**Background**

Farms, hunters and small butchers cut up carcasses in a shed or a cold room, and then mince the trimmings. Most own a hand saw and a small kitchen grinder, and neither copes with frozen meat and bone. They need one floor-standing meat bandsaw with a grinder attachment. One person uses it and never saws and grinds at once.

**Goals**

- Cut bone-in pieces up to 190 mm high, with at least 180 mm clear between the blade and the frame.
- Cut slices from 5 mm thick upwards.
- Carry a piece of 15 kg, and cut through 180 mm in one push of at most 50 N, with no hand on the meat.
- Grind boneless trimmings with standard No. 8 plates, 63.5 mm across.
- Hold the meat 800 to 1,000 mm above the floor.
- Catch bone dust and drips where they can be emptied, away from the drive.
- Stand daily washing wherever meat touches.

**Constraints**

- Volume: 1,200 a year.
- Factory cost: about 420 dollars, so that a dealer can sell it below 900.
- Supply: a household socket, 115 V, 60 Hz, 15 A.
- Blades: the welded loops that dealers stock, 1,950 mm long, 15.9 mm wide and 0.5 mm thick.
- Mass: at most 80 kg, so that two people can carry it.
- Environment: damp rooms, salt, fat and wash water.
- Maker: a sheet-metal and machine shop that buys in its castings and mouldings. There is no money for press tools as large as a cabinet panel, and assembly is by hand.

---

**The blade loop sets the frame**

The loop is fixed at 1,950 mm, so wheel diameter trades width against height. With 250 mm wheels the centres lie 581.5 mm apart and 331 mm is left between the rims. That must hold the table, both blade guides and the cut.

- Wheels of 300 mm leave only 203 mm between the rims. A 190 mm cut no longer fits with guides and a table.
- Wheels of 200 mm bring the two blade strands 50 mm closer. With the slice fence fully back, the clear width falls from 208 to 158 mm, below the 180 asked for.

So the wheels are 250 mm. Bending the 0.5 mm band round them costs 200,000 × 0.5 / 250 = 400 MPa. The 900 N pull between the wheels adds 450 N / (13.3 × 0.5 mm) = 68 MPa behind the teeth.

**One motor, one shaft, two jobs**

The two jobs never overlap, so a second motor would be money standing idle. A 560 W, 1,725 rpm motor hangs in the stand and drives a cross shaft by V-belt. The blade's lower wheel sits on one end of the shaft and the grinder couples to the other. Pitch diameters of 50 and 240 mm give 1,725 × 50 / 240 = 359 rpm and a blade speed of 4.7 m/s. Driven directly, the blade would run at over 22 m/s and the auger at 1,725 rpm. A gearmotor would also do, but it costs more than two pulleys and a belt.

The shaft carries 560 W / 37.6 rad/s = 15 Nm. Its two 6004 bearings sit 36 mm apart in a cast flange, with wheel and belt 43 mm outside them. Blade and belt together load the bearing next to the wheel with about 2.5 kN. The flange bolts through a 3 mm partition and a channel welded behind it, which stiffens the partition against the tilting moment.

The partition also keeps meat off the belt. Dust and drips fall on the wheel's side into a moulded tray that pulls out at the front.

**A welded frame, not a cast one**

A cast case is the obvious alternative. At a 5 mm wall, the four case walls alone would weigh about 7 kg more than in 1.9 mm sheet, and they need large patterns. Laser-cut, folded and welded sheet needs no tool of its own and leaves room under 80 kg.

A 70 × 70 × 4 mm tube at the back joins case and upper housing. The blade pull acts 168 mm in front of its centre: 900 × 168 / 22,000 mm³ = 7 MPa.

Four pressed angle legs splay outwards, and their corners stand 393 mm apart along the feed and 483 mm across it. The table top comes to 888 mm.

**Moving the meat without dragging it**

On a fixed table, 15 kg of meat with a friction of about 0.3 takes 44 N to slide, which leaves 6 N of the push for cutting. So the table itself rolls. Four flanged bearings run inside two extruded aluminium channels. The channels must hold down as well as up: 15 kg on the table's front right corner puts about 600 N on one roller and lifts the far one on that rail with about 350 N.

The table is 1.52 mm stainless sheet, 559 × 444 mm, with an 18 mm skirt. Its slot is open at one end to let the blade in, so a bolted bar closes that end and a folded rib stiffens each side. One cast aluminium fence pushes the meat. A second sets the slice and is stopped 2.5 mm short of the blade.

**Keeping the band on line**

The upper wheel turns on an axle in a pivoted carrier. A top knob draws the carrier up on an M8 thread, with 15 mm of travel for changing the blade and 5 mm in reserve. A second knob tilts the carrier until the band rides on the crown.

Two bearings flank the blade above the table and two below, each with 0.08 mm of gap. A third, 0.4 mm behind, takes the feed push. The upper set hangs on an extruded post that moves 138 mm, with a stainless guard over the unused blade.

**Fitting the grinder under the table**

The grinder hangs on a cast bracket on the case's right wall. Its hopper rim lies at 833 mm, 10 mm below the table's runners, so the table can pass over it with the grinder on. With the table home, the hopper is open from above.

A keyed coupling floats on the shaft's end, because a welded wall can't hold the bracket in line with the shaft. Body, ring and bracket are tinned cast iron. The auger is investment-cast 304, since its closing flute would be slow to mill. Knife and die are hardened 420.

**Processes at 1,200 a year**

- Sheet pieces are laser cut and folded, with bend radii of one thickness and flanges that stop short of corners. Only the legs are pressed, with radii of two. Mild steel is powder coated or zinc plated; the table's sheet pieces, the blade cover and the blade guard are stainless.
- Post, rails, guide blocks and rod holders are sawn from aluminium extrusions, which gives T-slots and channels without milling them.
- Wheels, large pulley, bearing flange and the grinder's iron castings are sand cast with draft and turned on their seats.
- Shafts and rods are turned; knobs, tray and pusher are moulded.
- Motor, belt, blade, bearings, latches, switch and fasteners are bought in standard sizes.

**Order of assembly**

1. Weld and coat the frame. Press the bearings on the shaft at the bench.
2. Bolt up the stand with motor, switch, tray rails and legs, and bolt the frame on it.
3. Hold the large pulley in the case, slide the shaft through it, bolt the flange, and fit the lower wheel. Lay on the belt and tension it.
4. Fit the grinder bracket, tension gear and upper wheel, then the lower guide and the blade.
5. Fit covers, post and upper guide, track the blade, then hang the doors.
6. Fit rails, table, closing bar, fences and tray, then the grinder.

**Check against the brief**

The model that follows still lacks the changes named in this list and under the first two trade-offs, and every one of them holds up its release.

- Height of cut 190 mm: met, 215 mm under the raised guide.
- Clear width 180 mm: met, 208 mm with the slice fence fully back and 236 mm to the cover on the column.
- Slices from 5 mm: met, the fence closes to 2.5 mm.
- 180 mm in one push: met, but only just. With the pushing fence set 201 mm from the teeth, the 203 mm stroke takes its face 2 mm past them; its rod then fills 22 mm of the 26 mm holder.
- 15 kg, and 50 N of push: to be tested, with the weight on the table's corner.
- No hand on the meat: not shown. One fence pushes the piece, but nothing holds it against the other; a holder has to be drawn before release.
- No. 8 plates: met, 63.5 mm in a 63.8 mm seat. Grinding itself is to be tested.
- Working height 800 to 1,000 mm: met, 888 mm, and 833 mm at the hopper.
- Dust and drips: tray and partition are there; how much escapes is to be tested.
- Washing: to be tested. Tinned iron and aluminium want washing by hand. The motor is IP44, but switch and breaker have no such rating and must become sealed types.
- Stocked blade: met, 2 × 581.5 + π × 250.5 = 1,950 mm.
- Supply: 560 / 115 = 4.9 A, or about 7 A at 70% efficiency and a power factor near 1, behind a 10 A breaker. Starting current is to be tested.
- Mass: 68 kg estimated, to be weighed.
- Cost: not yet costed against the 420 dollars; pieces, labour, brake and switches have to be priced first. The single motor, the sheet frame and the sawn extrusions serve it.

Trade-offs, of which I accept all but the first two:

- There is no brake and no door interlock, and the blade runs while grinding. With the post fully down, 77 mm of blade stays bare under the guide, and the teeth for 116 mm, up to the blade guard. Each door needs a switch that cuts the motor, as does the tray, which bares a 25 mm slot under the lower wheel when drawn out, and the motor a brake; its stopping time has to be tested, and its cost and room in the stand worked out. A sliding shield on the blade guard must close the bare length down to the table while grinding, and reach down to low pieces when sawing, and still let the slice fence pass 2.5 mm from the blade. Fingers reach the auger, 104 mm below the hopper's rim, through a 44 mm throat. It must narrow to 40 mm at least 120 mm above the auger, and room for that under the table has to be found.
- The case is partly open on top under the table, and a hand would fit through the 32 mm below the table's skirt. So upstands on the operator's and grinder sides rise 29 mm, and the skirt still slides over them with 3 mm to spare. They leave 19.5 mm under the table's sheet and 17 mm beside its runners, which reach the operator's wall even at the end of the stroke. The lower wheel's rim, the nearest moving part, lies 124 mm behind; ISO 13857 asks for 120 mm behind slots of up to 20 mm. Roller play lets a tilted table lift up to 0.9 mm at the upstands, so the upstands must rise 1 mm more.
- Changing the blade means taking off table, rear rail and covers.
- When set for thin slices, the slice fence swings about 1 mm under 20 N at its free end.
- The knife's stud runs in the die and must not run dry.
- The motor panel's resonance has to be measured at the first run-up.

design.py (build123d, millimetres) builds the pieces and their assembly, and ends with product, the parts list, where each made piece names the folder of its shop programs. Its other words: bodies: what moves as one, the first standing still; joins: how the copies of a body hold; joints: a tree, each at 0 in the pose drawn; stops: copies that meet at the end of a range; couples: gears, screws, belts and cables; followers: pushed along until they touch; cables: drawn only; order: each copy with the way it comes from, and how far; show: about six seconds of the product at work; beside: lies by the product; in_place: wound, tied or threaded where it sits; carries: the load of its use; yearly: how many are made in a year; spec: the ratings, loads, sizes and flows of such a product; turn: leaves its place by turning. Part 1 of 3:

FILE: design.py
"""Meat bandsaw with grinder attachment. The operator stands at -x, the grinder is at +x, the column at the back."""
import re
from itertools import pairwise
from math import asin, atan2, cos, degrees, pi, radians, sin, sqrt, tan

from build123d import *


THIN, SHEET, WALL, PLATE, THICK = 1.21, 1.52, 1.9, 3.04, 6.35  # 18, 16, 14 and 11 gauge and 1/4 inch; a bend's inside radius is one thickness, the leg's two
PLAY = 0.1  # of bright bar in its hole
RELIEF = 2.5  # a flange stops so many thicknesses short of a corner
CLEAR = {4: 4.5, 5: 5.5, 6: 6.6, 8: 9}
CLINCH = {5: (6.4, 8.7, 2), 6: (8.7, 11, 4)}  # hole, body, height

# Stand
W, D = 320, 410
STAND_Z, STAND_H, STAND_RIM = 360, 188, 26
LEG_W, LEG_UP, LEG_DOWN, KNEE_R, SPLAY = 36, 184, 333, 120, 9
LEG_HOLE, LEG_BOLT_Z, TIE_HOLE_Z = 22, (15, 173), 53
SPACER_D, SPACER_BORE, SPACER_H, SPACER_X, SPACER_Y = 18, 8, 25, 143, 16
TRAY_X, TRAY_W, TRAY_L, TRAY_H, TRAY_Y = -30, 162, 391, 20, 4
TRAY_RAIL_GAP, TRAY_SCREW = 82.5, 10
TRAY_STOP_Y = TRAY_Y + TRAY_L + 4.45
LIP_Y, LIP_H, LIP_X = STAND_RIM + 3, SPACER_H - 3, (56, 128)  # three lips fence the belt where it crosses the gap
MOTOR_Z, MOTOR_X, MOTOR_PCD, MOTOR_SPIGOT = 465, 80, 85, 70  # IEC 71 B14 face
MOUNT_Y, MOUNT_Z, MOUNT_H = 94, 45, 130
SWITCH_X, SWITCH_Z, EARTH_Z, GLAND_Z, GLAND_HOLE, BOX_Z, BOX_EAR = 70, 478, 444, 420, 16.2, 455, 64
BREAKER_X = SWITCH_X - 29

# Case and head
CASE_Z, CASE_H, CASE_RIM = STAND_Z + STAND_H + SPACER_H, 265, 28
CASE_TOP = CASE_Z + CASE_H
DOOR_W, DOOR_H, DOOR_RIM, DOOR_GAP, DOOR_Y = 262, 192, 12, 2.5, -1
DOOR_Z = CASE_Z + CASE_H / 2
PARTITION_X, CHANNEL_W, CHANNEL_D, DRIP_X = 61, 110, 24, -100
UPSTAND_H, UPSTAND_X, UPSTAND_Y = 29, (4 - W / 2, 142), (60, 244)  # they keep hands off the lower wheel, and clear the table's skirt, roller bolts and stop screws
TOP, COLUMN, COLUMN_WALL, COLUMN_R = 1421, 70, 4, 7
HEAD_X1, HEAD_Y0, HEAD_Y1, HEAD_Z0, HEAD_Z1 = 28, 62, D - WALL - COLUMN, 1165, 1115
HEAD_X0 = HEAD_X1 - COLUMN
HEAD_SLOPE = degrees(atan2(HEAD_Z0 - HEAD_Z1, HEAD_Y1 - HEAD_Y0))
HINGE_D, HINGE_L, HINGE_PIN, HINGE_REACH = 10, 23, 5, 6
LOWER_HINGE, LOWER_HINGE_Z, LOWER_SWING = (132.1, -HINGE_REACH), (DOOR_Z - 52.5, DOOR_Z + 52.5), 195
UPPER_DOOR_Y1 = 345
UPPER_HINGE, UPPER_HINGE_Z, UPPER_SWING = (HEAD_X0 - HINGE_REACH, UPPER_DOOR_Y1 + HINGE_REACH), (1180, 1360), 165
DOOR_STOP_Z = UPPER_HINGE_Z[1] + HINGE_L + 6  # a screw's head over the hinge keeps the door from being lifted off
LOWER_LATCH, UPPER_LATCH_Y, UPPER_LATCH_Z = (-93, 713), 111, (1190, 1385)
LATCH_GRIP, LATCH_SQUARE = DOOR_RIM + WALL, 7

# Blade and drive
BLADE_L, BLADE_W, BLADE_T, TOOTH, BLADE_X = 1950, 15.9, 0.5, 25.4 / 3, -21
WHEEL_R, WHEEL_W, HUB_R, HUB_L, CROWN, TOOTH_RELIEF = 125, 22, 25, 26, 0.4, 1.2
AXIS_Y, LOWER_Z = D / 2, 706
UPPER_Z = LOWER_Z + round(BLADE_L / 2 - pi * (WHEEL_R + BLADE_T / 2), 1)
CUT_Y = AXIS_Y - WHEEL_R - BLADE_T / 2
BELT_X, BELT_W, BELT_H, BELT_FLANK, GROOVE_H = 101, 10, 6, 19, 9.5
PULLEY_R, SMALL_R, PULLEY_W, PULLEY_HUB_R = 122, 27, 16, 20  # 240 and 50 pitch diameter: 359 rpm, 4.7 m/s
SMALL_GROOVE, SMALL_FLANK = 9.7, 17  # ISO 4183 Z groove, 34 degrees up to 80 pitch diameter: top width and half angle
SLEEVE_L, SLEEVE_D, SLEEVE_BORE = 24, 26, 20.3
SLEEVE_X = [BLADE_X + HUB_L / 2 + k * (SLEEVE_L + 12) for k in range(2)]
FLANGE_D, FLANGE_T, FLANGE_PCD, FLANGE_HUB, FLANGE_SPIGOT, FLANGE_L = 100, 10, 80, 56, 54, 48
SHAFT = [(0, -33.5), (19.97, 14), (20.01, 64), (26, BELT_X - HUB_L / 2), (19.97, 117), (19.8, 141)]  # diameter and end: wheel, bearings, collar, pulley, coupling
SHAFT_GROOVE = (19, BELT_X + HUB_L / 2, 1.3)  # DIN 471 20: diameter, start, width
KEY, KEY_L, KEY_DEPTH, KEY_OUT, KEY_X = 5, 20, 3, 2.3, (BLADE_X, BELT_X, 130)
COUPLING_D, COUPLING_X, COUPLING_L, COUPLING_PIN_X = 32, 118, 41, 151  # it floats on the shaft: 0.2 across and 2 along

# Tension and tracking
PIVOT_X, PIVOT_Z, SLACK, RESERVE = 10.5, UPPER_Z + 27, 15, 5
CARRIER_X, CARRIER_W, SLIDE_Y, STUD_L = -6, 56, 28.3, 80
YOKE_W, YOKE_L, YOKE_Z, YOKE_THREAD, STUD_Z = 20, CARRIER_W - 2 * PLATE - 1.2, (-12, 38), 14.5, 26
BRIDGE_Z = TOP - WALL - THICK
SLIDE_Z, SLIDE_BOLT_Y, SLIDE_BOLT_Z = PIVOT_Z + (RESERVE - SLACK) / 2, 48, 61.5
AXLE = [(0, -38), (14.99, -11), (20, CARRIER_X), (14, 18)]
AXLE_GROOVE = (12, BLADE_X - HUB_L / 2 - 1.35, 1.35)  # DIN 6799 12
PIVOT_PIN = [(0, -35), (8, 35)]
PIN_GROOVE = (6, SLIDE_Y + WALL + 0.3, 0.8)  # DIN 6799 6
ROD_Z, ROD_THREAD, TRACK_Z = 1396, 30, 1245
TENSION_ROD = [(0, 0), (12, 54)]
ROD_GROOVE = (9, 44, 3)
CLIP_GROOVE = (10, BRIDGE_Z - ROD_Z - 1.5, 1.3)  # DIN 6799 10

# Post and guides
POST_X, POST_Y, POST_Z, POST_W, POST_D, POST_L = -1, 38, 1094, 38, 23.5, 241
POST_LIP, PORT_D, POST_PORT, POST_PORT_Y, GUARD_SCREW, GUARD_THREAD, POST_BOLT_Z = 3, 3.8, 13.5, 12, 7, 9.5, 12
GUARD_X, GUARD_W, GUARD_D, GUARD_H = -35, 24, 18.5, 180  # from the post's foot
GUARD_FOOT_X, GUARD_FOOT_H, GUARD_OFFSET, GUARD_LIP, GUARD_CORNER = (-33, 13), 20, 10, 2, (-22.5, 14)
POST_UP, POST_DOWN, CLAMP_Z, CLAMP_H, CLAMP_BOLT_Z, CLAMP_LEFT_X, CLAMP_RIGHT_Y = 48, 90, 1205, 80, 19.5, -30, 84
GUIDE_X, UPPER_GUIDE_Z, LOWER_GUIDE_Z, GUIDE_SHAFT, GUIDE_SHAFT_L = 9, 1065, 806, 10, 70
GUIDE_X0, GUIDE_X1, GUIDE_Y0, GUIDE_Y1, GUIDE_H, GUIDE_SET_Y = -26, 13, -19, 23, 18, (-10, 14)
SIDE_Y = 19 / 2 + BLADE_T / 2 + 0.08
BARREL_D, BARREL_L, SET_HOLE = 10, 14, 7.5  # each guide bearing's screw goes into a barrel nut, and is set by 0.75 each way in its hole
THRUST_X, THRUST_Z, THRUST_Y = BLADE_X + BLADE_W / 2 + 0.4 + 19 / 2 - GUIDE_X, 19.5, -4
MOUNT_Y0, MOUNT_D, MOUNT_LIP, MOUNT_SET_Y, MOUNT_PLAY = 32, 27, 6, 16, 3
BAR_Y, BAR_W, BAR_BOLT, BAR_THREAD = 120, 30, 8, 15  # the lower guide's bar
COVER_Y, COVER_SCREW_X, COVER_SCREW_Z = 316, 7, (891, 990, 1089)

# Table and fences
TABLE_X1, TABLE_Y0, TABLE_Z, TABLE_L, TABLE_W, SKIRT = 168, -132, 888, 559, 444, 18
TABLE_X0, TABLE_Y1, SKIRT_BOLT_Z = TABLE_X1 - TABLE_L, TABLE_Y0 + TABLE_W, TABLE_Z - 10
SLOT_W, SLOT_L, STROKE, BRACE_BOLTS = 4, 432, 203, (-96, -32, 32, 96)
RAIL_X0, RAIL_X1, RAIL_Y, RAIL_T, RAIL_W, RAIL_WEB, RAIL_H = -263, 160, (1, 303), 3, 37, 19, 28.4
RAIL_STUD_X, RAIL_STUD_Y, RAIL_PIN_X, RAIL_PIN_Y = 147, 11, 146, 33
ROLLER_FLANGE_D, ROLLER_FLANGE, TABLE_PLAY = 25, 1.5, 0.2  # F608: the rollers' flanges run on the rails' edges
RUNNER_X0, RUNNER_Y, ROLLER_Z, STOP_Z = -364, RAIL_W + TABLE_PLAY + ROLLER_FLANGE + 1.6, RAIL_T + 11, 17
ROLLER_X = (-246, RAIL_PIN_X - 2 - 11 - STROKE)
STOP_X = RAIL_PIN_X + 2 + 3
FENCE_H, FENCE_Z, FENCE_T, FENCE_BOSS, ROD_D, ROD_UP = 70, 894, 5, 24, 12, 12
PUSH_L, PUSH_X, PUSH_Y, PUSH_ROD = 150, -345, 40, 178
SIDE_L, SIDE_X, SIDE_FENCE_Y, SIDE_ROD = 230, -77, 280, 254
ROD_END, FENCE_SET, HOLDER_L, HOLDER_BOLT, HOLDER_TOP = 14, 17, 26, 17, 16
STOP_GROOVE = (10, SIDE_ROD - 3.5, 1.3)  # DIN 6799 10: its clip stops the side fence 2.5 short of the blade
SIDE_IN = SIDE_FENCE_Y + FENCE_T + STOP_GROOVE[1] - TABLE_Y1 - HOLDER_L

# Grinder: along its axis from the case wall
BRACKET_T, BRACKET_BOLT, COLLAR_D, BODY_0, SPIGOT_D, SPIGOT_1 = 10, 43, 60, 17, 44, 46
SOCKET_1, CHAMBER_0, CHAMBER_R, RIB_BORE, JOURNAL, THRUST_T = 47, 60, 24.5, 46, 26, 1.5
CROSS_Z, CROSS_Y, CROSS_L = 36, -23, 51
HOPPER_Z, HOPPER_H = 85, 127
DIE_Z, DIE_D, DIE_T, DIE_PIN, KNIFE_T, KNIFE_SQUARE = 152, 63.5, 6, 8, 4.5, 9  # No. 8 die
BODY_1, THREAD_0, THREAD_D, THREAD_P = DIE_Z + DIE_T - 1, 146, 74, 2
RING_0, RING_1, RING_R, RING_BORE = 147, 165, 44, 54
TANG, TANG_PLAY, TANG_Z, TANG_L, LEAD_IN = 10, 0.4, 35, 10, 1
STUB = [(0, -17), (19.97, 0), (17.01, 14), (16.8, TANG_Z + TANG_L)]
AUGER_D, AUGER_ROOT, AUGER_LEADS, FLUTE, WORM_0, WORM_1 = 45, 22, (36, 18), 290, 65, 145  # the flute takes so many degrees of a turn
AUGER = [(0, TANG_Z + 1), (JOURNAL - 0.1, CHAMBER_0 + THRUST_T), (42, WORM_0)]  # journal and thrust collar
KNIFE_STUD = [(0, WORM_1 - 14), (10, WORM_1), (16, DIE_Z - KNIFE_T), (11.5, DIE_Z - 0.3), (DIE_PIN - 0.2, 160)]
STUD_RELIEF, AUGER_THREAD = (7.7, WORM_1 - 2.5, 2.5), 17
PUSHER_L, PUSHER_SHANK, PUSHER_WALL = 150, 62, 2.2

SUB = Mode.SUBTRACT
WAYS = {"+z": Plane.XY, "-z": Plane((0, 0, 0), (1, 0, 0), (0, 0, -1)), "+x": Plane.YZ, "-x": Plane((0, 0, 0), (0, -1, 0), (-1, 0, 0)),
        "-y": Plane.XZ, "+y": Plane((0, 0, 0), (-1, 0, 0), (0, 1, 0))}


def at(x, y, z, way="+z", turn=0):
    """A place whose z points that way; where z lies level, y points up."""
    return Pos(x, y, z) * Location(WAYS[way]) * Rot(0, 0, turn)


def sketch(on, points):
    """A polygon; a third number rounds that corner."""
    with BuildSketch(on) as s:
        Polygon(*[p[:2] for p in points], align=None)
        for x, y, r in (p for p in points if len(p) > 2):
            fillet(s.vertices().sort_by_distance((x, y, 0))[0], r)
    return s.sketch


def rect(x0, x1, y0, y1, *r):
    return [(x0, y0, *r), (x1, y0, *r), (x1, y1, *r), (x0, y1, *r)]


def mirrored(half):
    return half + [(-p[0], *p[1:]) for p in reversed(half)]


def prism(on, points, start, end, taper=0, mode=Mode.ADD):
    face = sketch(on.offset(start), points).face()
    extrude(face, (end - start) * round(face.normal_at().dot(on.z_dir)), taper=taper, mode=mode)


def block(x0, x1, y0, y1, z0, z1, mode=Mode.ADD):
    prism(Plane.XY, rect(x0, x1, y0, y1), z0, z1, mode=mode)


def turned(points, on=Plane.XY, mode=Mode.ADD):
    """Revolves (radius, height) points about the plane's z."""
    revolve(sketch(Plane(on.origin, on.x_dir, -on.y_dir), points), Axis(on.origin, on.z_dir), mode=mode)


def rounds(on, d, places, start, end, mode=Mode.ADD):
    with Locations(on.offset((start + end) / 2)), Locations(*places):
        Cylinder(d / 2, abs(end - start), mode=mode)


def holes(on, d, places, start=-500, end=500):
    rounds(on, d, places, start, end, SUB)


def slots(on, w, travel, places, start=-500, end=500, angle=90):
    with BuildSketch(on.offset(start)) as s, Locations(*places):
        SlotCenterToCenter(travel, w, rotation=angle)
    extrude(s.sketch, end - start, mode=SUB)


PITCH = {4: 0.7, 5: 0.8, 6: 1, 8: 1.25, 10: 1.5}


def tapped(place, d, depth):
    """A blind thread below the place, with its tap drill four pitches deeper."""
    r, end = (d - PITCH[d]) / 2, -depth - 4 * PITCH[d]
    turned([(0, 0), (d / 2, 0), (d / 2, -depth), (r, -depth), (r, end), (0, end - 0.36 * r)], Plane(place), SUB)


def circle(d, n, start=0):
    return [(d / 2 * cos(radians(start + 360 * k / n)), d / 2 * sin(radians(start + 360 * k / n))) for k in range(n)]


def strip(on, points, t, start, end):
    """Sheet bent along the points. It lies to their left, or with a negative t to their right."""
    ways = [(Vector(b) - Vector(a)).normalized() for a, b in pairwise(points)]
    near, far = [], []
    for p, a, b in zip(points, ways[:1] + ways, ways + ways[-1:]):
        q, bend = Vector(p) + Vector(0, 0, t).cross(a + b) / (1 + a.dot(b)), a.cross(b).Z * t
        radii = [(), ()] if abs(bend) < 1e-6 else [(2 * abs(t),), (abs(t),)][::1 if bend > 0 else -1]
        near.append((*p, *radii[0]))
        far.append((q.X, q.Y, *radii[1]))
    prism(on, near + far[::-1], start, end)


def pan(on, corners, t, rims):
    """A sheet with its outer face on the plane, and a rim of that height folded from each side; corners run anticlockwise."""
    gap, way, n = RELIEF * t, 1 if max(rims) > 0 else -1, len(corners)
    ways = [(Vector(b) - Vector(a)).normalized() for a, b in pairwise(corners + corners[:1])]
    flat = [Vector(p) + Vector(0, 0, gap).cross(a + b) / (1 + a.dot(b)) for p, a, b in zip(corners, ways[-1:] + ways, ways)]
    prism(on, [(p.X, p.Y) for p in flat], 0, way * t)
    for k in (k for k in range(n) if rims[k]):
        side, length = Plane(on.location * Plane(flat[k], Vector(0, 0, 1).cross(ways[k]), ways[k]).location), (flat[(k + 1) % n] - flat[k]).length
        strip(side, [(t, 0), (-gap, 0), (-gap, rims[k])], -way * t, 0, length)
        prism(side, rect(-gap, t - gap, way * gap, rims[k]), -1.2 * t * bool(rims[k - 1]), length + 1.2 * t * bool(rims[(k + 1) % n]))  # ears close the corners


def stepped(steps, chamfer=0.5):
    """The outline of a shaft from (diameter, end) steps, chamfered at both ends."""
    line = [(d / 2, z) for (_, z0), (d, z1) in pairwise(steps) for z in (z0, z1)]
    (r0, z0), (r1, z1) = line[0], line[-1]
    return [(0, z0), (r0 - chamfer, z0), (r0, z0 + chamfer), *line[1:-1], (r1, z1 - chamfer), (r1 - chamfer, z1), (0, z1)]


def blend(z, r):
    """Rounds the edges that lie at that height."""
    fillet(edges().filter_by_position(Axis.Z, z - 0.01, z + 0.01).filter_by(Plane.XY), r)


def groove(d, start, width, out=20):
    turned(rect(d / 2, out, start, start + width), mode=SUB)


O = [(0, 0)]

# ---------------------------------------------------------------- stand
KNEE = Axis((-KNEE_R / sqrt(2), -KNEE_R / sqrt(2), 0), (-1, 1, 0))
LEG_END = Pos(KNEE.position) * Location((0, 0, 0), (-1, 1, 0), SPLAY) * Pos(-KNEE.position) * Pos(0, 0, -LEG_DOWN)


def leg_section(tight=0):
    edge = [(LEG_W - 0.4, tight), (LEG_W + 0.4, WALL / 2), (LEG_W - 0.4, WALL - tight)]  # as the trim die leaves it
    return [(tight, tight, 3 * WALL - tight), *edge, (WALL - tight, WALL - tight, 2 * WALL + tight), *[(y, x) for x, y in reversed(edge)]]


def splayed(points, longer=0):
    """A section carried down the leg: upright in the stand, round the knee, and on to the floor."""
    prism(Plane.XY, points, 0, LEG_UP + longer)
    revolve(sketch(Plane.XY, points), KNEE, SPLAY)
    prism(Plane(LEG_END), points, -longer, LEG_DOWN)


LEG_HOLES = [on * at(x, y, z, way) for on, z in [(Pos(), z) for z in LEG_BOLT_Z] + [(LEG_END, TIE_HOLE_Z)]
             for x, y, way in ((LEG_HOLE, 0, "+y"), (0, LEG_HOLE, "+x"))]


def make_leg():
    with BuildPart() as p:
        splayed(leg_section())
        for place in LEG_HOLES:
            holes(Plane(place), CLEAR[8], O, -1, 4)
    return p.part


def make_foot():
    """Its z runs up the leg, so the sole lies at a slant."""
    with BuildPart() as p:
        prism(Plane.XY, [(-7, -7, 10), (43, -7, 4), (43, 8, 4), (8, 43, 4), (-7, 43, 4)], 0, -22, taper=1)
        prism(Plane.XY, [(-4, -4, 8), (40, -4, 2), (40, 6, 2), (6, 6, 3), (6, 40, 2), (-4, 40, 2)], 0, 17, taper=1)
        prism(Plane.XY, leg_section(0.12), 0, 17, mode=SUB)
        split(bisect_by=Plane(LEG_END.inverse() * Pos(0, 0, -STAND_Z)))
    return p.part


END_W, SIDE_W, SIDE_RIM_W = W, D - 2 * SHEET - 0.4, D - 2 * STAND_RIM - 1
END_BOLT, SIDE_BOLT = W / 2 - SHEET - LEG_HOLE, D / 2 - SHEET - LEG_HOLE
TRAY_SCREW_X = [TRAY_X + s * (TRAY_RAIL_GAP + TRAY_SCREW) for s in (-1, 1)]


def panel(width, rim_w, bolt):
    strip(Plane.YZ, [(0, 0), (0, STAND_H), (STAND_RIM, STAND_H)], -SHEET, -rim_w / 2, rim_w / 2)
    block(-width / 2, width / 2, 0, SHEET, 0, STAND_H - RELIEF * SHEET)
    holes(Plane.XZ, CLEAR[8], [(s * bolt, z) for s in (-1, 1) for z in LEG_BOLT_Z])


def belt_lip(x0, x1):
    strip(Plane.YZ, [(STAND_RIM - 4, STAND_H), (LIP_Y, STAND_H), (LIP_Y, STAND_H + LIP_H)], -SHEET, x0, x1)


def end_panel(side):
    panel(END_W, END_W, END_BOLT)
    belt_lip(*(side * x for x in LIP_X))
    holes(Plane.XY, CLINCH[6][0], [(s * SPACER_X, SPACER_Y) for s in (-1, 1)])
    holes(Plane.XY, CLINCH[5][0], [(side * x, SPACER_Y) for x in TRAY_SCREW_X])


def make_front_panel():
    with BuildPart() as p:
        end_panel(1)
    return p.part


def make_switch_panel():
    with BuildPart() as p:
        end_panel(-1)
        holes(Plane.XY, CLINCH[5][0], [(-TRAY_X, D - TRAY_STOP_Y)])
        prism(Plane.XZ, rect(-SWITCH_X - 11, -SWITCH_X + 11, SWITCH_Z - STAND_Z - 20, SWITCH_Z - STAND_Z + 20), -5, 5, mode=SUB)
        holes(Plane.XZ, GLAND_HOLE, [(-SWITCH_X, GLAND_Z - STAND_Z)])
        holes(Plane.XZ, 12.2, [(-BREAKER_X, SWITCH_Z - STAND_Z)])
        holes(Plane.XZ, 4, [(-SWITCH_X, EARTH_Z - STAND_Z)])
        holes(Plane.XZ, CLEAR[4], [(-SWITCH_X, BOX_Z - STAND_Z + s * BOX_EAR) for s in (-1, 1)])
    return p.part


def make_motor_panel():
    with BuildPart() as p:
        face, top = SHEET - PLATE, LEG_UP + 2 * PLATE  # of the mount's gauge, so that it doesn't drum at the motor's speed
        strip(Plane.YZ, [(face, 0), (face, top), (face + LIP_Y, top), (face + LIP_Y, STAND_H + LIP_H)], -PLATE, -SIDE_RIM_W / 2, SIDE_RIM_W / 2)
        block(-SIDE_W / 2, SIDE_W / 2, face, SHEET, 0, LEG_UP - SHEET / 2)
        holes(Plane.XZ, CLEAR[8], [(s * SIDE_BOLT, z) for s in (-1, 1) for z in LEG_BOLT_Z])
        slots(Plane.XZ, CLEAR[8], 34, [(s * MOUNT_Y, MOTOR_Z - STAND_Z - 6 + u * MOUNT_Z) for s in (-1, 1) for u in (-1, 1)])
    return p.part


def make_vent_panel():
    with BuildPart() as p:
        panel(SIDE_W, SIDE_RIM_W, SIDE_BOLT)
        holes(Plane.XZ, 150, [(0, MOTOR_Z - STAND_Z - 8)])
    return p.part


def tube(d, bore, length):
    with BuildPart() as p:
        turned(rect(bore / 2, d / 2, 0, length))
    return p.part


def make_spacer():
    return tube(SPACER_D, SPACER_BORE, SPACER_H)

def make_tray_rail():
    """A foot on each panel's rim, and between them a ledge that carries the tray as it is drawn out."""
    with BuildPart() as p:
        end, ledge = D / 2 - 2, D / 2 - STAND_RIM - 1
        block(0, SHEET, -end, end, 2 * SHEET + 1, 14)
        for y0, y1 in ((-end, -ledge - 3), (ledge + 3, end)):
            strip(Plane.XZ, [(0, 14), (0, 0), (18, 0)], SHEET, y0, y1)
        strip(Plane.XZ, [(0, 14), (0, 0), (-14, 0)], SHEET, -ledge, ledge)
        holes(Plane.XY, CLEAR[5], [(TRAY_SCREW, s * (D / 2 - SPACER_Y)) for s in (-1, 1)])
    return p.part


TRAY_WALL = 2.2

def make_tray():
    with BuildPart() as p:
        prism(Plane.XY, rect(-TRAY_W / 2, TRAY_W / 2, 0, TRAY_L, 6), 0, TRAY_H, taper=-2)
        blend(0, 3)
        with BuildSketch(Plane.XY.offset(TRAY_H)):  # the lens-shaped pull
            with BuildLine():
                arc = SagittaArc((-66, 1), (66, 1), -19)
                Line(arc @ 1, arc @ 0)
            make_face()
        extrude(amount=TRAY_WALL, dir=(0, 0, -1))
        prism(Plane.XY, rect(TRAY_WALL - TRAY_W / 2, TRAY_W / 2 - TRAY_WALL, TRAY_WALL, TRAY_L - TRAY_WALL, 4), TRAY_WALL, TRAY_H, -2, SUB)
        blend(TRAY_WALL, 1.2)
    return p.part


MOUNT_DEPTH = W / 2 - SHEET - MOTOR_X


def make_motor_mount():
    with BuildPart() as p:
        strip(Plane.XZ, mirrored([(-108, MOUNT_DEPTH - PLATE), (-74, MOUNT_DEPTH - PLATE), (-74, 0)]), PLATE, -MOUNT_H / 2, MOUNT_H / 2)
        floor = -MOUNT_H / 2 - RELIEF * PLATE  # keeps fingers off the pulley
        strip(Plane.YZ, [(0, 0), (floor, 0), (floor, MOUNT_DEPTH - 2)], -PLATE, -66, 66)
        holes(Plane.XY, MOTOR_SPIGOT + 0.4, O)
        holes(Plane.XY, CLEAR[6], circle(MOTOR_PCD, 4, 45))
        holes(Plane.XY, CLEAR[8], [(s * MOUNT_Y, u * MOUNT_Z) for s in (-1, 1) for u in (-1, 1)])
    return p.part


BOX_W, BOX_H, BOX_D, BOX_WALL, EAR_T, BOX_GLAND = 86, 110, 56, 2.2, 2.8, -30


def make_switch_box():
    with BuildPart() as p:
        prism(Plane.XY, rect(-BOX_W / 2, BOX_W / 2, -BOX_H / 2, BOX_H / 2, 6), 0, BOX_D, taper=1.5)
        blend(BOX_D, 3)
        prism(Plane.XY, rect(-8, 8, -BOX_EAR - 7, BOX_EAR + 7, 6), 0, EAR_T, taper=1.5)
        prism(Plane.XY, rect(BOX_WALL - BOX_W / 2, BOX_W / 2 - BOX_WALL, BOX_WALL - BOX_H / 2, BOX_H / 2 - BOX_WALL, 4), 0, BOX_D - BOX_WALL, 1.5, SUB)
        blend(BOX_D - BOX_WALL, 1.2)
        holes(Plane.XY, CLEAR[4], [(0, -BOX_EAR), (0, BOX_EAR)])
        holes(Plane.XY, GLAND_HOLE, [(0, BOX_GLAND)])
    return p.part


# ---------------------------------------------------------------- case and head
def case_rim(on, face, inward, start, end):
    """A length of case wall with its top and bottom flange."""
    edge = face + inward * CASE_RIM
    strip(on, [(edge, 0), (face, 0), (face, CASE_H), (edge, CASE_H)], -inward * WALL, start, end)


GAP = RELIEF * WALL
STUDS = [(s * RAIL_STUD_X, y) for y in (RAIL_Y[0] + RAIL_STUD_Y, RAIL_Y[1] - RAIL_STUD_Y) for s in (-1, 1)]
SPACERS = [(s * SPACER_X, y) for y in (SPACER_Y, D - SPACER_Y) for s in (-1, 1)]


def case_holes():
    holes(Plane.XY, 6, STUDS, CASE_H - WALL, CASE_H)
    holes(Plane.XY, CLEAR[6], SPACERS, 0, WALL)


def make_case_front():
    """The door wall and the grinder wall."""
    with BuildPart() as p:
        strip(Plane.XY, [(-W / 2, 0), (W / 2, 0), (W / 2, D)], WALL, GAP, CASE_H - GAP)
        case_rim(Plane.YZ, 0, 1, -W / 2, W / 2 - GAP)
        case_rim(Plane.XZ, W / 2, -1, -D, -CASE_RIM - 0.5)
        x, z = DOOR_W / 2 + DOOR_GAP, DOOR_H / 2 + DOOR_GAP
        prism(Plane.XZ, rect(-x, x, CASE_H / 2 - z, CASE_H / 2 + z, 2), -WALL, 0, mode=SUB)
        holes(Plane.YZ, COUPLING_D + 4, [(AXIS_Y, LOWER_Z - CASE_Z)])
        holes(Plane.YZ, 10, [(AXIS_Y, LOWER_Z - CASE_Z + s * BRACKET_BOLT) for s in (-1, 1)])  # room to line the bracket up with the shaft
        case_holes()
    return p.part


def make_case_rear():
    """The operator's wall and the back wall, whose flanges leave room for the column."""
    with BuildPart() as p:
        strip(Plane.XY, [(W / 2 - WALL, D), (-W / 2, D), (-W / 2, WALL)], WALL, GAP, CASE_H - GAP)
        case_rim(Plane.XZ, -W / 2, 1, GAP - D, -CASE_RIM - 0.5)
        block(CASE_RIM - W / 2, DRIP_X, CASE_RIM + 0.5, D - CASE_RIM - 0.5, 0, WALL)  # roofs the motor and drips into the tray
        case_rim(Plane.YZ, D, -1, CASE_RIM + 0.5 - W / 2, HEAD_X0)
        case_rim(Plane.YZ, D, -1, HEAD_X1, W / 2 - CASE_RIM - 0.5)
        case_holes()
    return p.part


def make_partition():
    """Carries the bearing flange, keeps meat off the belt, and braces the column."""
    with BuildPart() as p:
        x = HEAD_X1 - PARTITION_X
        strip(Plane.XZ, [(x, WALL), (PLATE, WALL), (PLATE, CASE_H - WALL), (x, CASE_H - WALL)], PLATE, 4 - D, -4)
        prism(Plane.YZ, rect(-9, 14, 28, CASE_H - 28, 3), -1, 4, mode=SUB)
        with Locations((0, AXIS_Y, LOWER_Z - CASE_Z)):
            holes(Plane.YZ, FLANGE_SPIGOT + 0.4, O)
            holes(Plane.YZ, CLEAR[8], circle(FLANGE_PCD, 4, 45))
        holes(Plane.YZ, CLEAR[6], [(BAR_Y + s * BAR_BOLT, LOWER_GUIDE_Z - CASE_Z) for s in (-1, 1)])
    return p.part


def make_bearing_plate():
    """A channel behind the partition: it takes the moment of blade and belt, and shuts the bearings into their flange."""
    with BuildPart() as p:
        strip(Plane.XY, [(CHANNEL_D, CHANNEL_W / 2), (0, CHANNEL_W / 2), (0, -CHANNEL_W / 2), (CHANNEL_D, -CHANNEL_W / 2)], PLATE, 8, CASE_H - 8)
        with Locations((0, 0, LOWER_Z - CASE_Z)):
            holes(Plane.YZ, 36, O)
            holes(Plane.YZ, CLEAR[8], circle(FLANGE_PCD, 4, 45))
    return p.part


def make_upstand():
    """Stands on the operator's wall; the cover plate has its own on the grinder's side."""
    with BuildPart() as p:
        strip(Plane.XZ, [(18, 0), (0, 0), (0, UPSTAND_H)], -SHEET, -UPSTAND_Y[1], -UPSTAND_Y[0])
    return p.part


COVER_PLATE_Y = RAIL_Y[1] - RAIL_W


def make_cover_plate():
    with BuildPart() as p:
        strip(Plane.XZ, mirrored([(-W / 2 - 0.4, -10), (-W / 2 - 0.4, 0)]), SHEET, -D, -COVER_PLATE_Y)
        block(PARTITION_X - 8, UPSTAND_X[1] - 4, RAIL_Y[0] + RAIL_W + 5, COVER_PLATE_Y, 0, SHEET)  # roofs the belt
        strip(Plane.XZ, [(UPSTAND_X[1] - 8, 0), (UPSTAND_X[1], 0), (UPSTAND_X[1], UPSTAND_H)], SHEET, -UPSTAND_Y[1], -UPSTAND_Y[0])
        prism(Plane.XY, rect(HEAD_X0 - 2, HEAD_X1 + 2, COVER_Y - 2, D + 9, 2), 0, SHEET, mode=SUB)
        holes(Plane.XY, CLEAR[6], STUDS[2:])
    return p.part


DOOR_STOP = (UPPER_HINGE[1] - HEAD_Y1 - COLUMN / 2, DOOR_STOP_Z - CASE_Z)


def make_column():
    with BuildPart() as p:
        r = COLUMN / 2
        prism(Plane.XY, rect(-r, r, -r, r, COLUMN_R), 0, TOP - CASE_Z)
        r -= COLUMN_WALL
        prism(Plane.XY, rect(-r, r, -r, r, COLUMN_R - COLUMN_WALL), 0, TOP - CASE_Z, mode=SUB)
        holes(Plane.XZ, 4, [(COVER_SCREW_X - HEAD_X1 + COLUMN / 2, z - CASE_Z) for z in COVER_SCREW_Z], 0, COLUMN)
        holes(Plane.YZ, 5, [DOOR_STOP], -COLUMN, 0)
    return p.part


HEAD_AT = Pos(HEAD_X1, HEAD_Y0, TOP)


def in_head(plane):
    """A plane of the product as the head sees it, from its own top front corner."""
    return Plane(HEAD_AT.inverse() * plane.location)


SLIDE_BOLTS = [(AXIS_Y + s * SLIDE_BOLT_Y, SLIDE_Z + u * SLIDE_BOLT_Z) for s in (-1, 1) for u in (-1, 1)]
CLAMP_BOLTS = [CLAMP_Z - CLAMP_BOLT_Z, CLAMP_Z + CLAMP_BOLT_Z]


def make_head():
    with BuildPart() as p:
        length, front = HEAD_Y1 - HEAD_Y0 + GAP, TOP - HEAD_Z0
        pan(Plane.YZ, [(0, 0), (0, -front), (length, -front - length * tan(radians(HEAD_SLOPE))), (length, 0)], WALL, [GAP - COLUMN, -COLUMN, 0, -COLUMN])
        strip(Plane.XY, [(-30, 0), (-COLUMN, 0), (-COLUMN, 12)], -WALL, 8 - front, -GAP)
        for z in UPPER_LATCH_Z:  # the lip widens into a catch for each latch
            prism(Plane.YZ, rect(8, 24, z - TOP - 12, z - TOP + 8), -COLUMN, WALL - COLUMN)
        floor = Plane(Pos(0, 0, -front) * Rot(-HEAD_SLOPE, 0, 0))
        for y0, y1 in ((-5, 36), (length - 22, length + 9)):  # the blade comes in from the door's side
            prism(floor, rect(-80, -36, y0, y1, 2), -0.01, WALL + 0.01, mode=SUB)
        holes(in_head(Plane.YZ), CLEAR[6], SLIDE_BOLTS + [(AXIS_Y, TRACK_Z)], 20, 30)
        holes(in_head(Plane.YZ), CLINCH[6][0], [(CLAMP_RIGHT_Y, z) for z in CLAMP_BOLTS], 20, 30)
        holes(in_head(Plane.XZ), CLINCH[6][0], [(CLAMP_LEFT_X, z) for z in CLAMP_BOLTS])
        holes(in_head(Plane.XY), 12.4, [(PIVOT_X, AXIS_Y)], TOP - WALL, TOP)
    return p.part


def latch_holes(on, places):
    """Round, with two flats that keep the latch from turning."""
    with BuildSketch(on.offset(-100)) as s, Locations(*places):
        Circle(11.15)
        with Locations((0, 12.1), (0, -12.1)):
            Rectangle(22, 4, mode=SUB)
    extrude(s.sketch, 200, mode=SUB)


def make_lower_door():
    with BuildPart() as p:
        pan(Plane.XZ, rect(-DOOR_W / 2, DOOR_W / 2, -DOOR_H / 2, DOOR_H / 2), SHEET, [-DOOR_RIM] * 4)
        latch_holes(Plane.XZ, [(LOWER_LATCH[0], LOWER_LATCH[1] - DOOR_Z)])
    return p.part


def make_upper_door():
    with BuildPart() as p:
        length, top, front = UPPER_DOOR_Y1 - HEAD_Y0, -3.5, HEAD_Z0 + 3 - TOP
        back = front - (length - 16) * tan(radians(HEAD_SLOPE))
        pan(Plane.YZ, [(4, top), (4, front), (length - 16, back), (length, back), (length, top)], SHEET, [DOOR_RIM, DOOR_RIM, 0, DOOR_RIM, DOOR_RIM])
        latch_holes(in_head(Plane.YZ), [(UPPER_LATCH_Y, z) for z in UPPER_LATCH_Z])
    return p.part


def make_door_strike():
    with BuildPart() as p:
        y = DOOR_Y + DOOR_RIM - WALL
        strip(Plane.XY, [(-19, 0), (-2, 0), (-2, y), (12, y)], WALL, -30, 30)
    return p.part


TONGUE_L, TONGUE_W, RAMP_X, RAMP_H, RAMP = 36, 16, 16, 1, 20


def tongue_blank():
    prism(Plane.XY, [(-9, -TONGUE_W / 2, 7), (TONGUE_L, -TONGUE_W / 2, 6), (TONGUE_L, TONGUE_W / 2, 6), (-9, TONGUE_W / 2, 7)], 0, PLATE)
    s = LATCH_SQUARE / 2 + 0.1
    block(-s, s, -s, s, 0, PLATE, SUB)


def make_latch_tongue():
    """A ramp on each edge draws the door shut."""
    with BuildPart() as p:
        tongue_blank()
        for s in (-1, 1):
            y = s * TONGUE_W / 2
            prism(Plane.YZ, [(y, 0), (y, RAMP_H), (y - s * RAMP_H / tan(radians(RAMP)), 0)], RAMP_X, TONGUE_L, mode=SUB)
    return p.part


COVER_Z = (CASE_TOP + 3, HEAD_Z1 - 1)


def make_blade_cover():
    with BuildPart() as p:
        y = COVER_Y - HEAD_Y1
        strip(Plane.XY, [(-36, -1), (-36, y), (0, y), (0, -THIN), (14, -THIN)], THIN, 0, COVER_Z[1] - COVER_Z[0])
        holes(Plane.XZ, CLEAR[4], [(COVER_SCREW_X, z - COVER_Z[0]) for z in COVER_SCREW_Z])
    return p.part


# ---------------------------------------------------------------- wheels and drive
def spoked(radius, width, rim, hub, spoke, n, web=7):
    """A wheel as cast: hub, web and rim with draft from the middle, and n windows between the spokes."""
    half = [(0, HUB_L / 2), (hub - 0.5, HUB_L / 2), (hub, web / 2, 3), (radius - rim, web / 2, 3), (radius - rim + 0.5, width / 2), (radius, width / 2)]
    turned(half + [(p[0], -p[1], *p[2:]) for p in reversed(half)])
    with BuildSketch() as windows:
        Circle(radius - rim - 4)
        Circle(hub + 18, mode=SUB)
        with PolarLocations(radius / 2, n, 90):
            Rectangle(radius, spoke, mode=SUB)
        fillet(windows.vertices(), 8)
    for way in (1, -1):
        extrude(windows.sketch, way * web / 2, taper=-3, mode=SUB)


BAND_WHEEL, PULLEY = (WHEEL_R, WHEEL_W, 9, HUB_R, 30, 3), (PULLEY_R, PULLEY_W, 16, PULLEY_HUB_R, 20, 4)
# the set teeth hang over a step in the rim, and the crown lies under the band behind them
CROWN_LINE = [(WHEEL_R - TOOTH_RELIEF, -WHEEL_W / 2), (WHEEL_R - TOOTH_RELIEF, -5.5), (WHEEL_R - CROWN / 2, -4.5), (WHEEL_R, -1), (WHEEL_R, 4), (WHEEL_R - CROWN, WHEEL_W / 2)]


def band_wheel():
    spoked(*BAND_WHEEL)
    turned(CROWN_LINE + [(WHEEL_R + 1, WHEEL_W / 2), (WHEEL_R + 1, -WHEEL_W / 2)], mode=SUB)


def keyed_bore(d, z0, z1):
    holes(Plane.XY, d, O, z0, z1)
    block(0, d / 2 + KEY_OUT, -KEY / 2, KEY / 2, z0, z1, SUB)


def make_lower_wheel():
    with BuildPart() as p:
        band_wheel()
        keyed_bore(20, -HUB_L / 2, HUB_L / 2)
    return p.part


UPPER_BORE = [(34.98, -HUB_L / 2 + 23), (29, HUB_L / 2)]  # two 6202 bearings with a shim between, against a shoulder


def make_upper_wheel():
    with BuildPart() as p:
        band_wheel()
        for d, z in UPPER_BORE:
            holes(Plane.XY, d, O, -HUB_L / 2, z)
    return p.part


def vee(radius, depth=GROOVE_H, width=BELT_W, flank=BELT_FLANK):
    floor = width / 2 - depth * tan(radians(flank))
    return [(radius, -width / 2), (radius - depth, -floor), (radius - depth, floor), (radius, width / 2)]


def make_large_pulley():
    with BuildPart() as p:
        spoked(*PULLEY)
        turned(vee(PULLEY_R), mode=SUB)
        keyed_bore(20, -HUB_L / 2, HUB_L / 2)
    return p.part


MOTOR_PULLEY, PULLEY_SET = [(0, -18), (34, -7), (2 * SMALL_R, 7)], -12.5
MOTOR_VEE = vee(SMALL_R, GROOVE_H, SMALL_GROOVE, SMALL_FLANK)


def make_motor_pulley():
    with BuildPart() as p:
        turned(stepped(MOTOR_PULLEY))
        turned(MOTOR_VEE, mode=SUB)
        keyed_bore(14, -20, 20)
        holes(Plane.YZ, 6, [(0, PULLEY_SET)], 0, 20)
    return p.part


FLANGE_BORE = [(42.01, 2.8 - FLANGE_L), (34, -FLANGE_L)]  # H7: two 6004 bearings slide in, with 0.2 of end float
FLANGE = [(0, -FLANGE_L), (FLANGE_HUB, -FLANGE_T), (FLANGE_D, 0), (FLANGE_SPIGOT, 2.5)]


def make_bearing_flange():
    with BuildPart() as p:
        turned(stepped(FLANGE))
        for d, z in FLANGE_BORE:
            holes(Plane.XY, d, O, z, FLANGE[-1][1])
        holes(Plane.XY, CLEAR[8], circle(FLANGE_PCD, 4, 45))
    return p.part


SHAFT_THREAD = 17


def make_drive_shaft():
    with BuildPart() as p:
        turned(stepped(SHAFT))
        groove(*SHAFT_GROOVE)
        slots(Plane.YZ, KEY, KEY_L - KEY, [(0, x) for x in KEY_X], 10 - KEY_DEPTH, 11)
        tapped(at(0, 0, SHAFT[0][1], "-z"), 8, SHAFT_THREAD)
    return p.part


def make_sleeve():
    return tube(SLEEVE_D, SLEEVE_BORE, SLEEVE_L)


def make_coupling():
    with BuildPart() as p:
        turned(stepped([(0, 0), (COUPLING_D, COUPLING_L)]))
        keyed_bore(20, 0, COUPLING_L)
        holes(Plane.XZ, 6, [(0, COUPLING_PIN_X - COUPLING_X)])
    return p.part


def make_grinder_stub():
    with BuildPart() as p:
        turned(stepped(STUB))
        holes(Plane.XZ, 6, [(0, COUPLING_PIN_X - W / 2)])
        y, end = (TANG - TANG_PLAY) / 2, STUB[-1][1]
        for s in (-1, 1):
            prism(Plane.YZ, [(s * 10, TANG_Z), (s * y, TANG_Z), (s * y, end - LEAD_IN), (s * (y - LEAD_IN), end), (s * 10, end)], -10, 10, mode=SUB)
    return p.part


# ---------------------------------------------------------------- tension and tracking
def make_tension_slide():
    with BuildPart() as p:
        strip(Plane.XY, [(-29, 0), (0, 0), (0, 30)], WALL, -75, 75)
        block(-29, -GAP, 0, WALL, SLIDE_Z - BRIDGE_Z, BRIDGE_Z - SLIDE_Z)  # props the bridge
        holes(Plane.YZ, CLEAR[6], [(SLIDE_BOLT_Y - SLIDE_Y, s * SLIDE_BOLT_Z) for s in (-1, 1)])
        slots(Plane.XZ, 8.2, SLACK + RESERVE - 0.2, [(PIVOT_X - HEAD_X1 + WALL, 0)])
    return p.part


def make_carrier():
    with BuildPart() as p:
        x, y = CARRIER_X - PIVOT_X, CARRIER_W / 2
        strip(Plane.XY, [(10, y), (x, y), (x, -y), (10, -y)], PLATE, -80, 12)
        holes(Plane.XZ, 8.2, O)
        holes(Plane.YZ, AXLE[-1][0] + 0.2, [(0, UPPER_Z - PIVOT_Z)])
    return p.part


def make_yoke():
    with BuildPart() as p:
        block(-YOKE_W / 2, YOKE_W / 2, -YOKE_L / 2, YOKE_L / 2, *YOKE_Z)
        holes(Plane.XZ, 8.2, O)
        tapped(Pos(0, 0, YOKE_Z[1]), 8, YOKE_THREAD)
    return p.part


def make_tension_bridge():
    """Carries the blade's pull from the knob to the two slides."""
    with BuildPart() as p:
        prism(Plane.XY, rect(-13.5, 13.5, -33, 33, 3), 0, THICK)
        holes(Plane.XY, 12.4, O)
    return p.part


def tracking_pad_blank():
    prism(Plane.XY, rect(-22, 22, -25, 25, 4), 0, THICK)


def make_tracking_pad():
    """The tracking bolt's nut, which spreads its thrust over the head's wall."""
    with BuildPart() as p:
        tracking_pad_blank()
        holes(Plane.XY, 6, O)
    return p.part


def make_pivot_pin():
    with BuildPart() as p:
        turned(stepped(PIVOT_PIN))
        d, start, width = PIN_GROOVE
        groove(d, start, width)
        groove(d, -start - width, width)
    return p.part


AXLE_RELIEF = (11.8, CARRIER_X + 2.8, 2.7)  # a plain shank fills the carrier's hole; the relief lies under the washer


def make_axle():
    with BuildPart() as p:
        turned(stepped(AXLE, 1))
        groove(*AXLE_GROOVE)
        groove(*AXLE_RELIEF)
    return p.part


def tension_rod_blank():
    with BuildPart() as p:
        turned(stepped(TENSION_ROD))
        groove(*ROD_GROOVE)
        groove(*CLIP_GROOVE)
    return p.part


def make_tension_rod():
    with BuildPart() as p:
        add(tension_rod_blank())
        tapped(at(0, 0, 0, "-z"), 8, ROD_THREAD)
    return p.part

def scallops(n, radius, r, parting):
    for x, y in circle(2 * radius, n):
        turned([(0, parting - 30), (r + 1.5, parting - 30), (r, parting), (r + 1.5, parting + 30), (0, parting + 30)], Plane((x, y, 0)), SUB)


KNOB_Z, TENSION_PARTING, TRACKING_PARTING, WING_PARTING = TOP + THRUST_T, 27, 11, 4
ROD_IN_KNOB = Pos(0, 0, ROD_Z - KNOB_Z)


def make_tension_knob():
    with BuildPart() as p:
        turned([(0, 0), (10, 0), (10.4, 15, 4), (25.6, 19.5, 7), (26.6, TENSION_PARTING), (25, 36.5, 6), (16.5, 36.5, 1), (14, 30, 2), (0, 30)])
        scallops(7, 32.5, 9, TENSION_PARTING)
        add(ROD_IN_KNOB * tension_rod_blank(), mode=SUB)
    return p.part


TRACKING_SEAT = 6  # the bolt's head lies this deep in the knob

def make_tracking_knob():
    with BuildPart() as p:
        turned([(0, 0), (8.4, 0), (9, 7, 1.5), (17.8, 8.5, 2), (18.3, TRACKING_PARTING), (17.6, 21.5, 2), (6, 23, 20), (0, 23)])
        scallops(8, 23.5, 6.5, TRACKING_PARTING)
        add(Pos(0, 0, TRACKING_SEAT) * bolt(6, 60), mode=SUB)
    return p.part


def wing_knob(span, hub, high, insert, bore=0):
    with BuildPart() as p:
        turned([(0, 0), (hub / 2 - 0.3, 0), (hub / 2, WING_PARTING), (hub / 2 - 1.8, high, 1), (0, high)])
        prism(Plane.XY, mirrored([(1, -0.3 * hub), (span / 2, -2.8, 1.5), (span / 2, 2.8, 1.5), (1, 0.3 * hub)]), WING_PARTING, high - 1, taper=3)
        add(insert, mode=SUB)
        if bore:
            turned([(0, 0), (bore / 2, 0), (bore / 2, NUT_TOP), (bore / 2 + 0.2, high), (0, high)], mode=SUB)
    return p.part


NUT_SEAT, NUT_TOP, THUMB_SEAT = 3, 9.8, 4


def make_post_knob():
    return wing_knob(66, 22, 15, Pos(0, 0, NUT_SEAT) * nut(8), 8.6)


def make_lock_wing():
    return wing_knob(38, 17, 13, Pos(0, 0, NUT_SEAT) * nut(6), 6.6)


def make_thumb_knob():
    return wing_knob(32, 17, 13, Pos(0, 0, THUMB_SEAT) * bolt(6, 20))


# ---------------------------------------------------------------- post and guides
POST_SECTION = mirrored([(6.7, POST_LIP + 5.5), (6.7, POST_LIP), (4.2, POST_LIP), (4.2, 0.6), (9, 0.6), (9, 0), (POST_W / 2, 0, 1), (POST_W / 2, POST_D, 1)])
POST_PORTS = [(-POST_PORT, POST_PORT_Y), (POST_PORT, POST_PORT_Y)]
GUARD_HOLES = [(s * GUARD_SCREW, GUARD_FOOT_H / 2) for s in (-1, 1)]
GUARD_SCREWS = [at(x, POST_D, z, "+y") for x, z in GUARD_HOLES]
GUARD_Y, GUARD_SHOULDER = POST_D + GUARD_OFFSET, -POST_W / 2 - PLAY


def make_guide_post():
    with BuildPart() as p:
        prism(Plane.XY, POST_SECTION, 0, POST_L)
        holes(Plane.XY, PORT_D, POST_PORTS)
        for place in GUARD_SCREWS:
            tapped(place, 4, GUARD_THREAD)
    return p.part


def make_post_stop():
    with BuildPart() as p:
        prism(Plane.XY, rect(-24, 24, 0, POST_D - 0.5, 3), 0, WALL)
        holes(Plane.XY, 5.2, POST_PORTS)
    return p.part


def make_post_mount():
    with BuildPart() as p:
        x, y, side = POST_W / 2 + 0.35, HEAD_Y0 - POST_Y, HEAD_X1 - POST_X
        strip(Plane.XY, [(CLAMP_LEFT_X - POST_X - 8, y), (-x, y), (-x, 0), (x, 0), (x, y), (side, y), (side, CLAMP_RIGHT_Y - POST_Y + 10)], -SHEET, -CLAMP_H / 2, CLAMP_H / 2)
        holes(Plane.XZ, 8.4, O)
        holes(Plane.XZ, CLEAR[6], [(CLAMP_LEFT_X - POST_X, z - CLAMP_Z) for z in CLAMP_BOLTS])
        holes(Plane.YZ, CLEAR[6], [(CLAMP_RIGHT_Y - POST_Y, z - CLAMP_Z) for z in CLAMP_BOLTS])
    return p.part


def make_guard_bracket():
    """Holds the guard behind the head's front wall, and backs it up to its corner; a shoulder squares it on the post."""
    with BuildPart() as p:
        block(*GUARD_FOOT_X, POST_D, GUARD_Y, 0, GUARD_FOOT_H)
        block(GUARD_FOOT_X[0], GUARD_SHOULDER, POST_D - GUARD_LIP, POST_D, 0, GUARD_FOOT_H)
        holes(Plane.XZ, CLEAR[4], GUARD_HOLES)
        holes(Plane.XZ, 4, [GUARD_CORNER])
    return p.part


def make_blade_guard():
    """An angle round the teeth, with a foot that lies on the bracket."""
    with BuildPart() as p:
        strip(Plane.XY, [(GUARD_X, GUARD_Y + GUARD_D), (GUARD_X, GUARD_Y), (GUARD_FOOT_X[1], GUARD_Y)], SHEET, 0, GUARD_H)
        prism(Plane.XZ, rect(GUARD_X + GUARD_W, POST_W, GUARD_FOOT_H, 2 * GUARD_H, 3), -GUARD_Y - SHEET, -GUARD_Y, mode=SUB)
        holes(Plane.XZ, CLEAR[4], GUARD_HOLES + [GUARD_CORNER])
    return p.part


GUIDE_SECTION = [(GUIDE_Y0, -GUIDE_H / 2, 0.5), (GUIDE_Y1, -GUIDE_H / 2, 0.5), (GUIDE_Y1, GUIDE_H / 2, 0.5), (THRUST_Y, GUIDE_H / 2, 0.5), (THRUST_Y, 27, 0.5), (GUIDE_Y0, 27, 0.5)]
SIDE_SCREWS = [at(GUIDE_X0, s * SIDE_Y, 0, "-x") for s in (-1, 1)]
NOTCH_W, NOTCH_L, SIDE_BARREL_X, THRUST_BARREL_Y = 6, 5, -15, (GUIDE_Y0 + THRUST_Y) / 2
BARRELS = [at(SIDE_BARREL_X, s * SIDE_Y, 0, "+y") for s in (-1, 1)] + [at(THRUST_X, THRUST_BARREL_Y, THRUST_Z, "+x")]


def make_guide_body():
    with BuildPart() as p:
        prism(Plane.YZ, GUIDE_SECTION, GUIDE_X0, GUIDE_X1)
        block(GUIDE_X0, GUIDE_X0 + NOTCH_L, -NOTCH_W / 2, NOTCH_W / 2, -GUIDE_H, GUIDE_H, SUB)
        holes(Plane.XZ, GUIDE_SHAFT + PLAY, O)
        holes(Plane.XZ, BARREL_D + PLAY, [(SIDE_BARREL_X, 0)])
        holes(Plane.YZ, BARREL_D + PLAY, [(THRUST_BARREL_Y, THRUST_Z)])
        holes(Plane.XZ, SET_HOLE, [(THRUST_X, THRUST_Z)])
        holes(Plane.YZ, 6, [(y, 0) for y in GUIDE_SET_Y], 0, GUIDE_X1)
        holes(Plane.YZ, SET_HOLE, [(-SIDE_Y, 0), (SIDE_Y, 0)], GUIDE_X0, SIDE_BARREL_X)
    return p.part


MOUNT_STEP = POST_Z - UPPER_GUIDE_Z
MOUNT_SECTION = [(0, -GUIDE_H / 2, 0.5), (MOUNT_D, -GUIDE_H / 2, 0.5), (MOUNT_D, MOUNT_STEP, 0.5), (MOUNT_LIP, MOUNT_STEP), (MOUNT_LIP, HEAD_Z0 - POST_UP - UPPER_GUIDE_Z),
                 (0, HEAD_Z0 - POST_UP - UPPER_GUIDE_Z, 0.5)]
MOUNT_X0, MOUNT_NOTCH = -27, (-16, 26, 3)  # floor, wall and radius


def make_guide_mount():
    with BuildPart() as p:
        prism(Plane.YZ, MOUNT_SECTION, MOUNT_X0, GUIDE_X1)
        prism(Plane.XZ, rect(-40, MOUNT_NOTCH[0], -20, *MOUNT_NOTCH[1:]), -MOUNT_D, 0, mode=SUB)
        holes(Plane.XZ, GUIDE_SHAFT + PLAY, O)
        slots(Plane.XZ, 8.4, 2 * MOUNT_PLAY, [(POST_X - GUIDE_X, MOUNT_STEP + POST_BOLT_Z)], angle=0)
        holes(Plane.YZ, 6, [(MOUNT_SET_Y, 0)], 0, GUIDE_X1)
    return p.part


BAR_SCREWS = [at(PARTITION_X - GUIDE_X, s * BAR_BOLT, 0, "+x") for s in (-1, 1)]


def make_guide_bar():
    with BuildPart() as p:
        block(-GUIDE_X1, PARTITION_X - GUIDE_X, -BAR_W / 2, BAR_W / 2, -GUIDE_H / 2, GUIDE_H / 2)
        holes(Plane.XZ, GUIDE_SHAFT + PLAY, O)
        holes(Plane.YZ, 6, O, -GUIDE_X1, 0)
        for place in BAR_SCREWS:
            tapped(place, 6, BAR_THREAD)
    return p.part


def rod(d, length, start=0):
    with BuildPart() as p:
        turned(stepped([(0, start), (d, start + length)]))
    return p.part


def make_guide_shaft():
    return rod(GUIDE_SHAFT, GUIDE_SHAFT_L)


# ---------------------------------------------------------------- table and fences
PUSH_ROD_Y, SIDE_ROD_X, FENCE_ROD_Z = PUSH_Y - ROD_END, SIDE_X - SIDE_L + ROD_END, FENCE_Z + ROD_UP
TABLE_AT = Pos(TABLE_X1, CUT_Y, TABLE_Z)


def make_table():
    """Its origin is the open end of the slot."""
    with BuildPart() as p:
        pan(Plane.XY, rect(-TABLE_L, 0, TABLE_Y0 - CUT_Y, TABLE_Y1 - CUT_Y), SHEET, [-SKIRT] * 4)
        slots(Plane.XY, SLOT_W, 2 * SLOT_L - SLOT_W, O, angle=0)
        z = SKIRT_BOLT_Z - TABLE_Z
        holes(Plane.YZ, CLEAR[6], [(y, z) for y in BRACE_BOLTS], -5, 5)
        holes(Plane.YZ, CLEAR[6], [(PUSH_ROD_Y - CUT_Y + s * HOLDER_BOLT, z) for s in (-1, 1)], -TABLE_L - 5, -TABLE_L + 5)
        holes(Plane.XZ, CLEAR[6], [(SIDE_ROD_X - TABLE_X1 + s * HOLDER_BOLT, z) for s in (-1, 1)], -TABLE_W, 0)
    return p.part


def make_table_rib():
    with BuildPart() as p:
        strip(Plane.YZ, [(22, 0), (0, 0), (0, -15)], WALL, 12 - TABLE_L / 2, TABLE_L / 2 - 12)
    return p.part


BRACE_T, BRACE_H, BRACE_L = 6, 12, 216
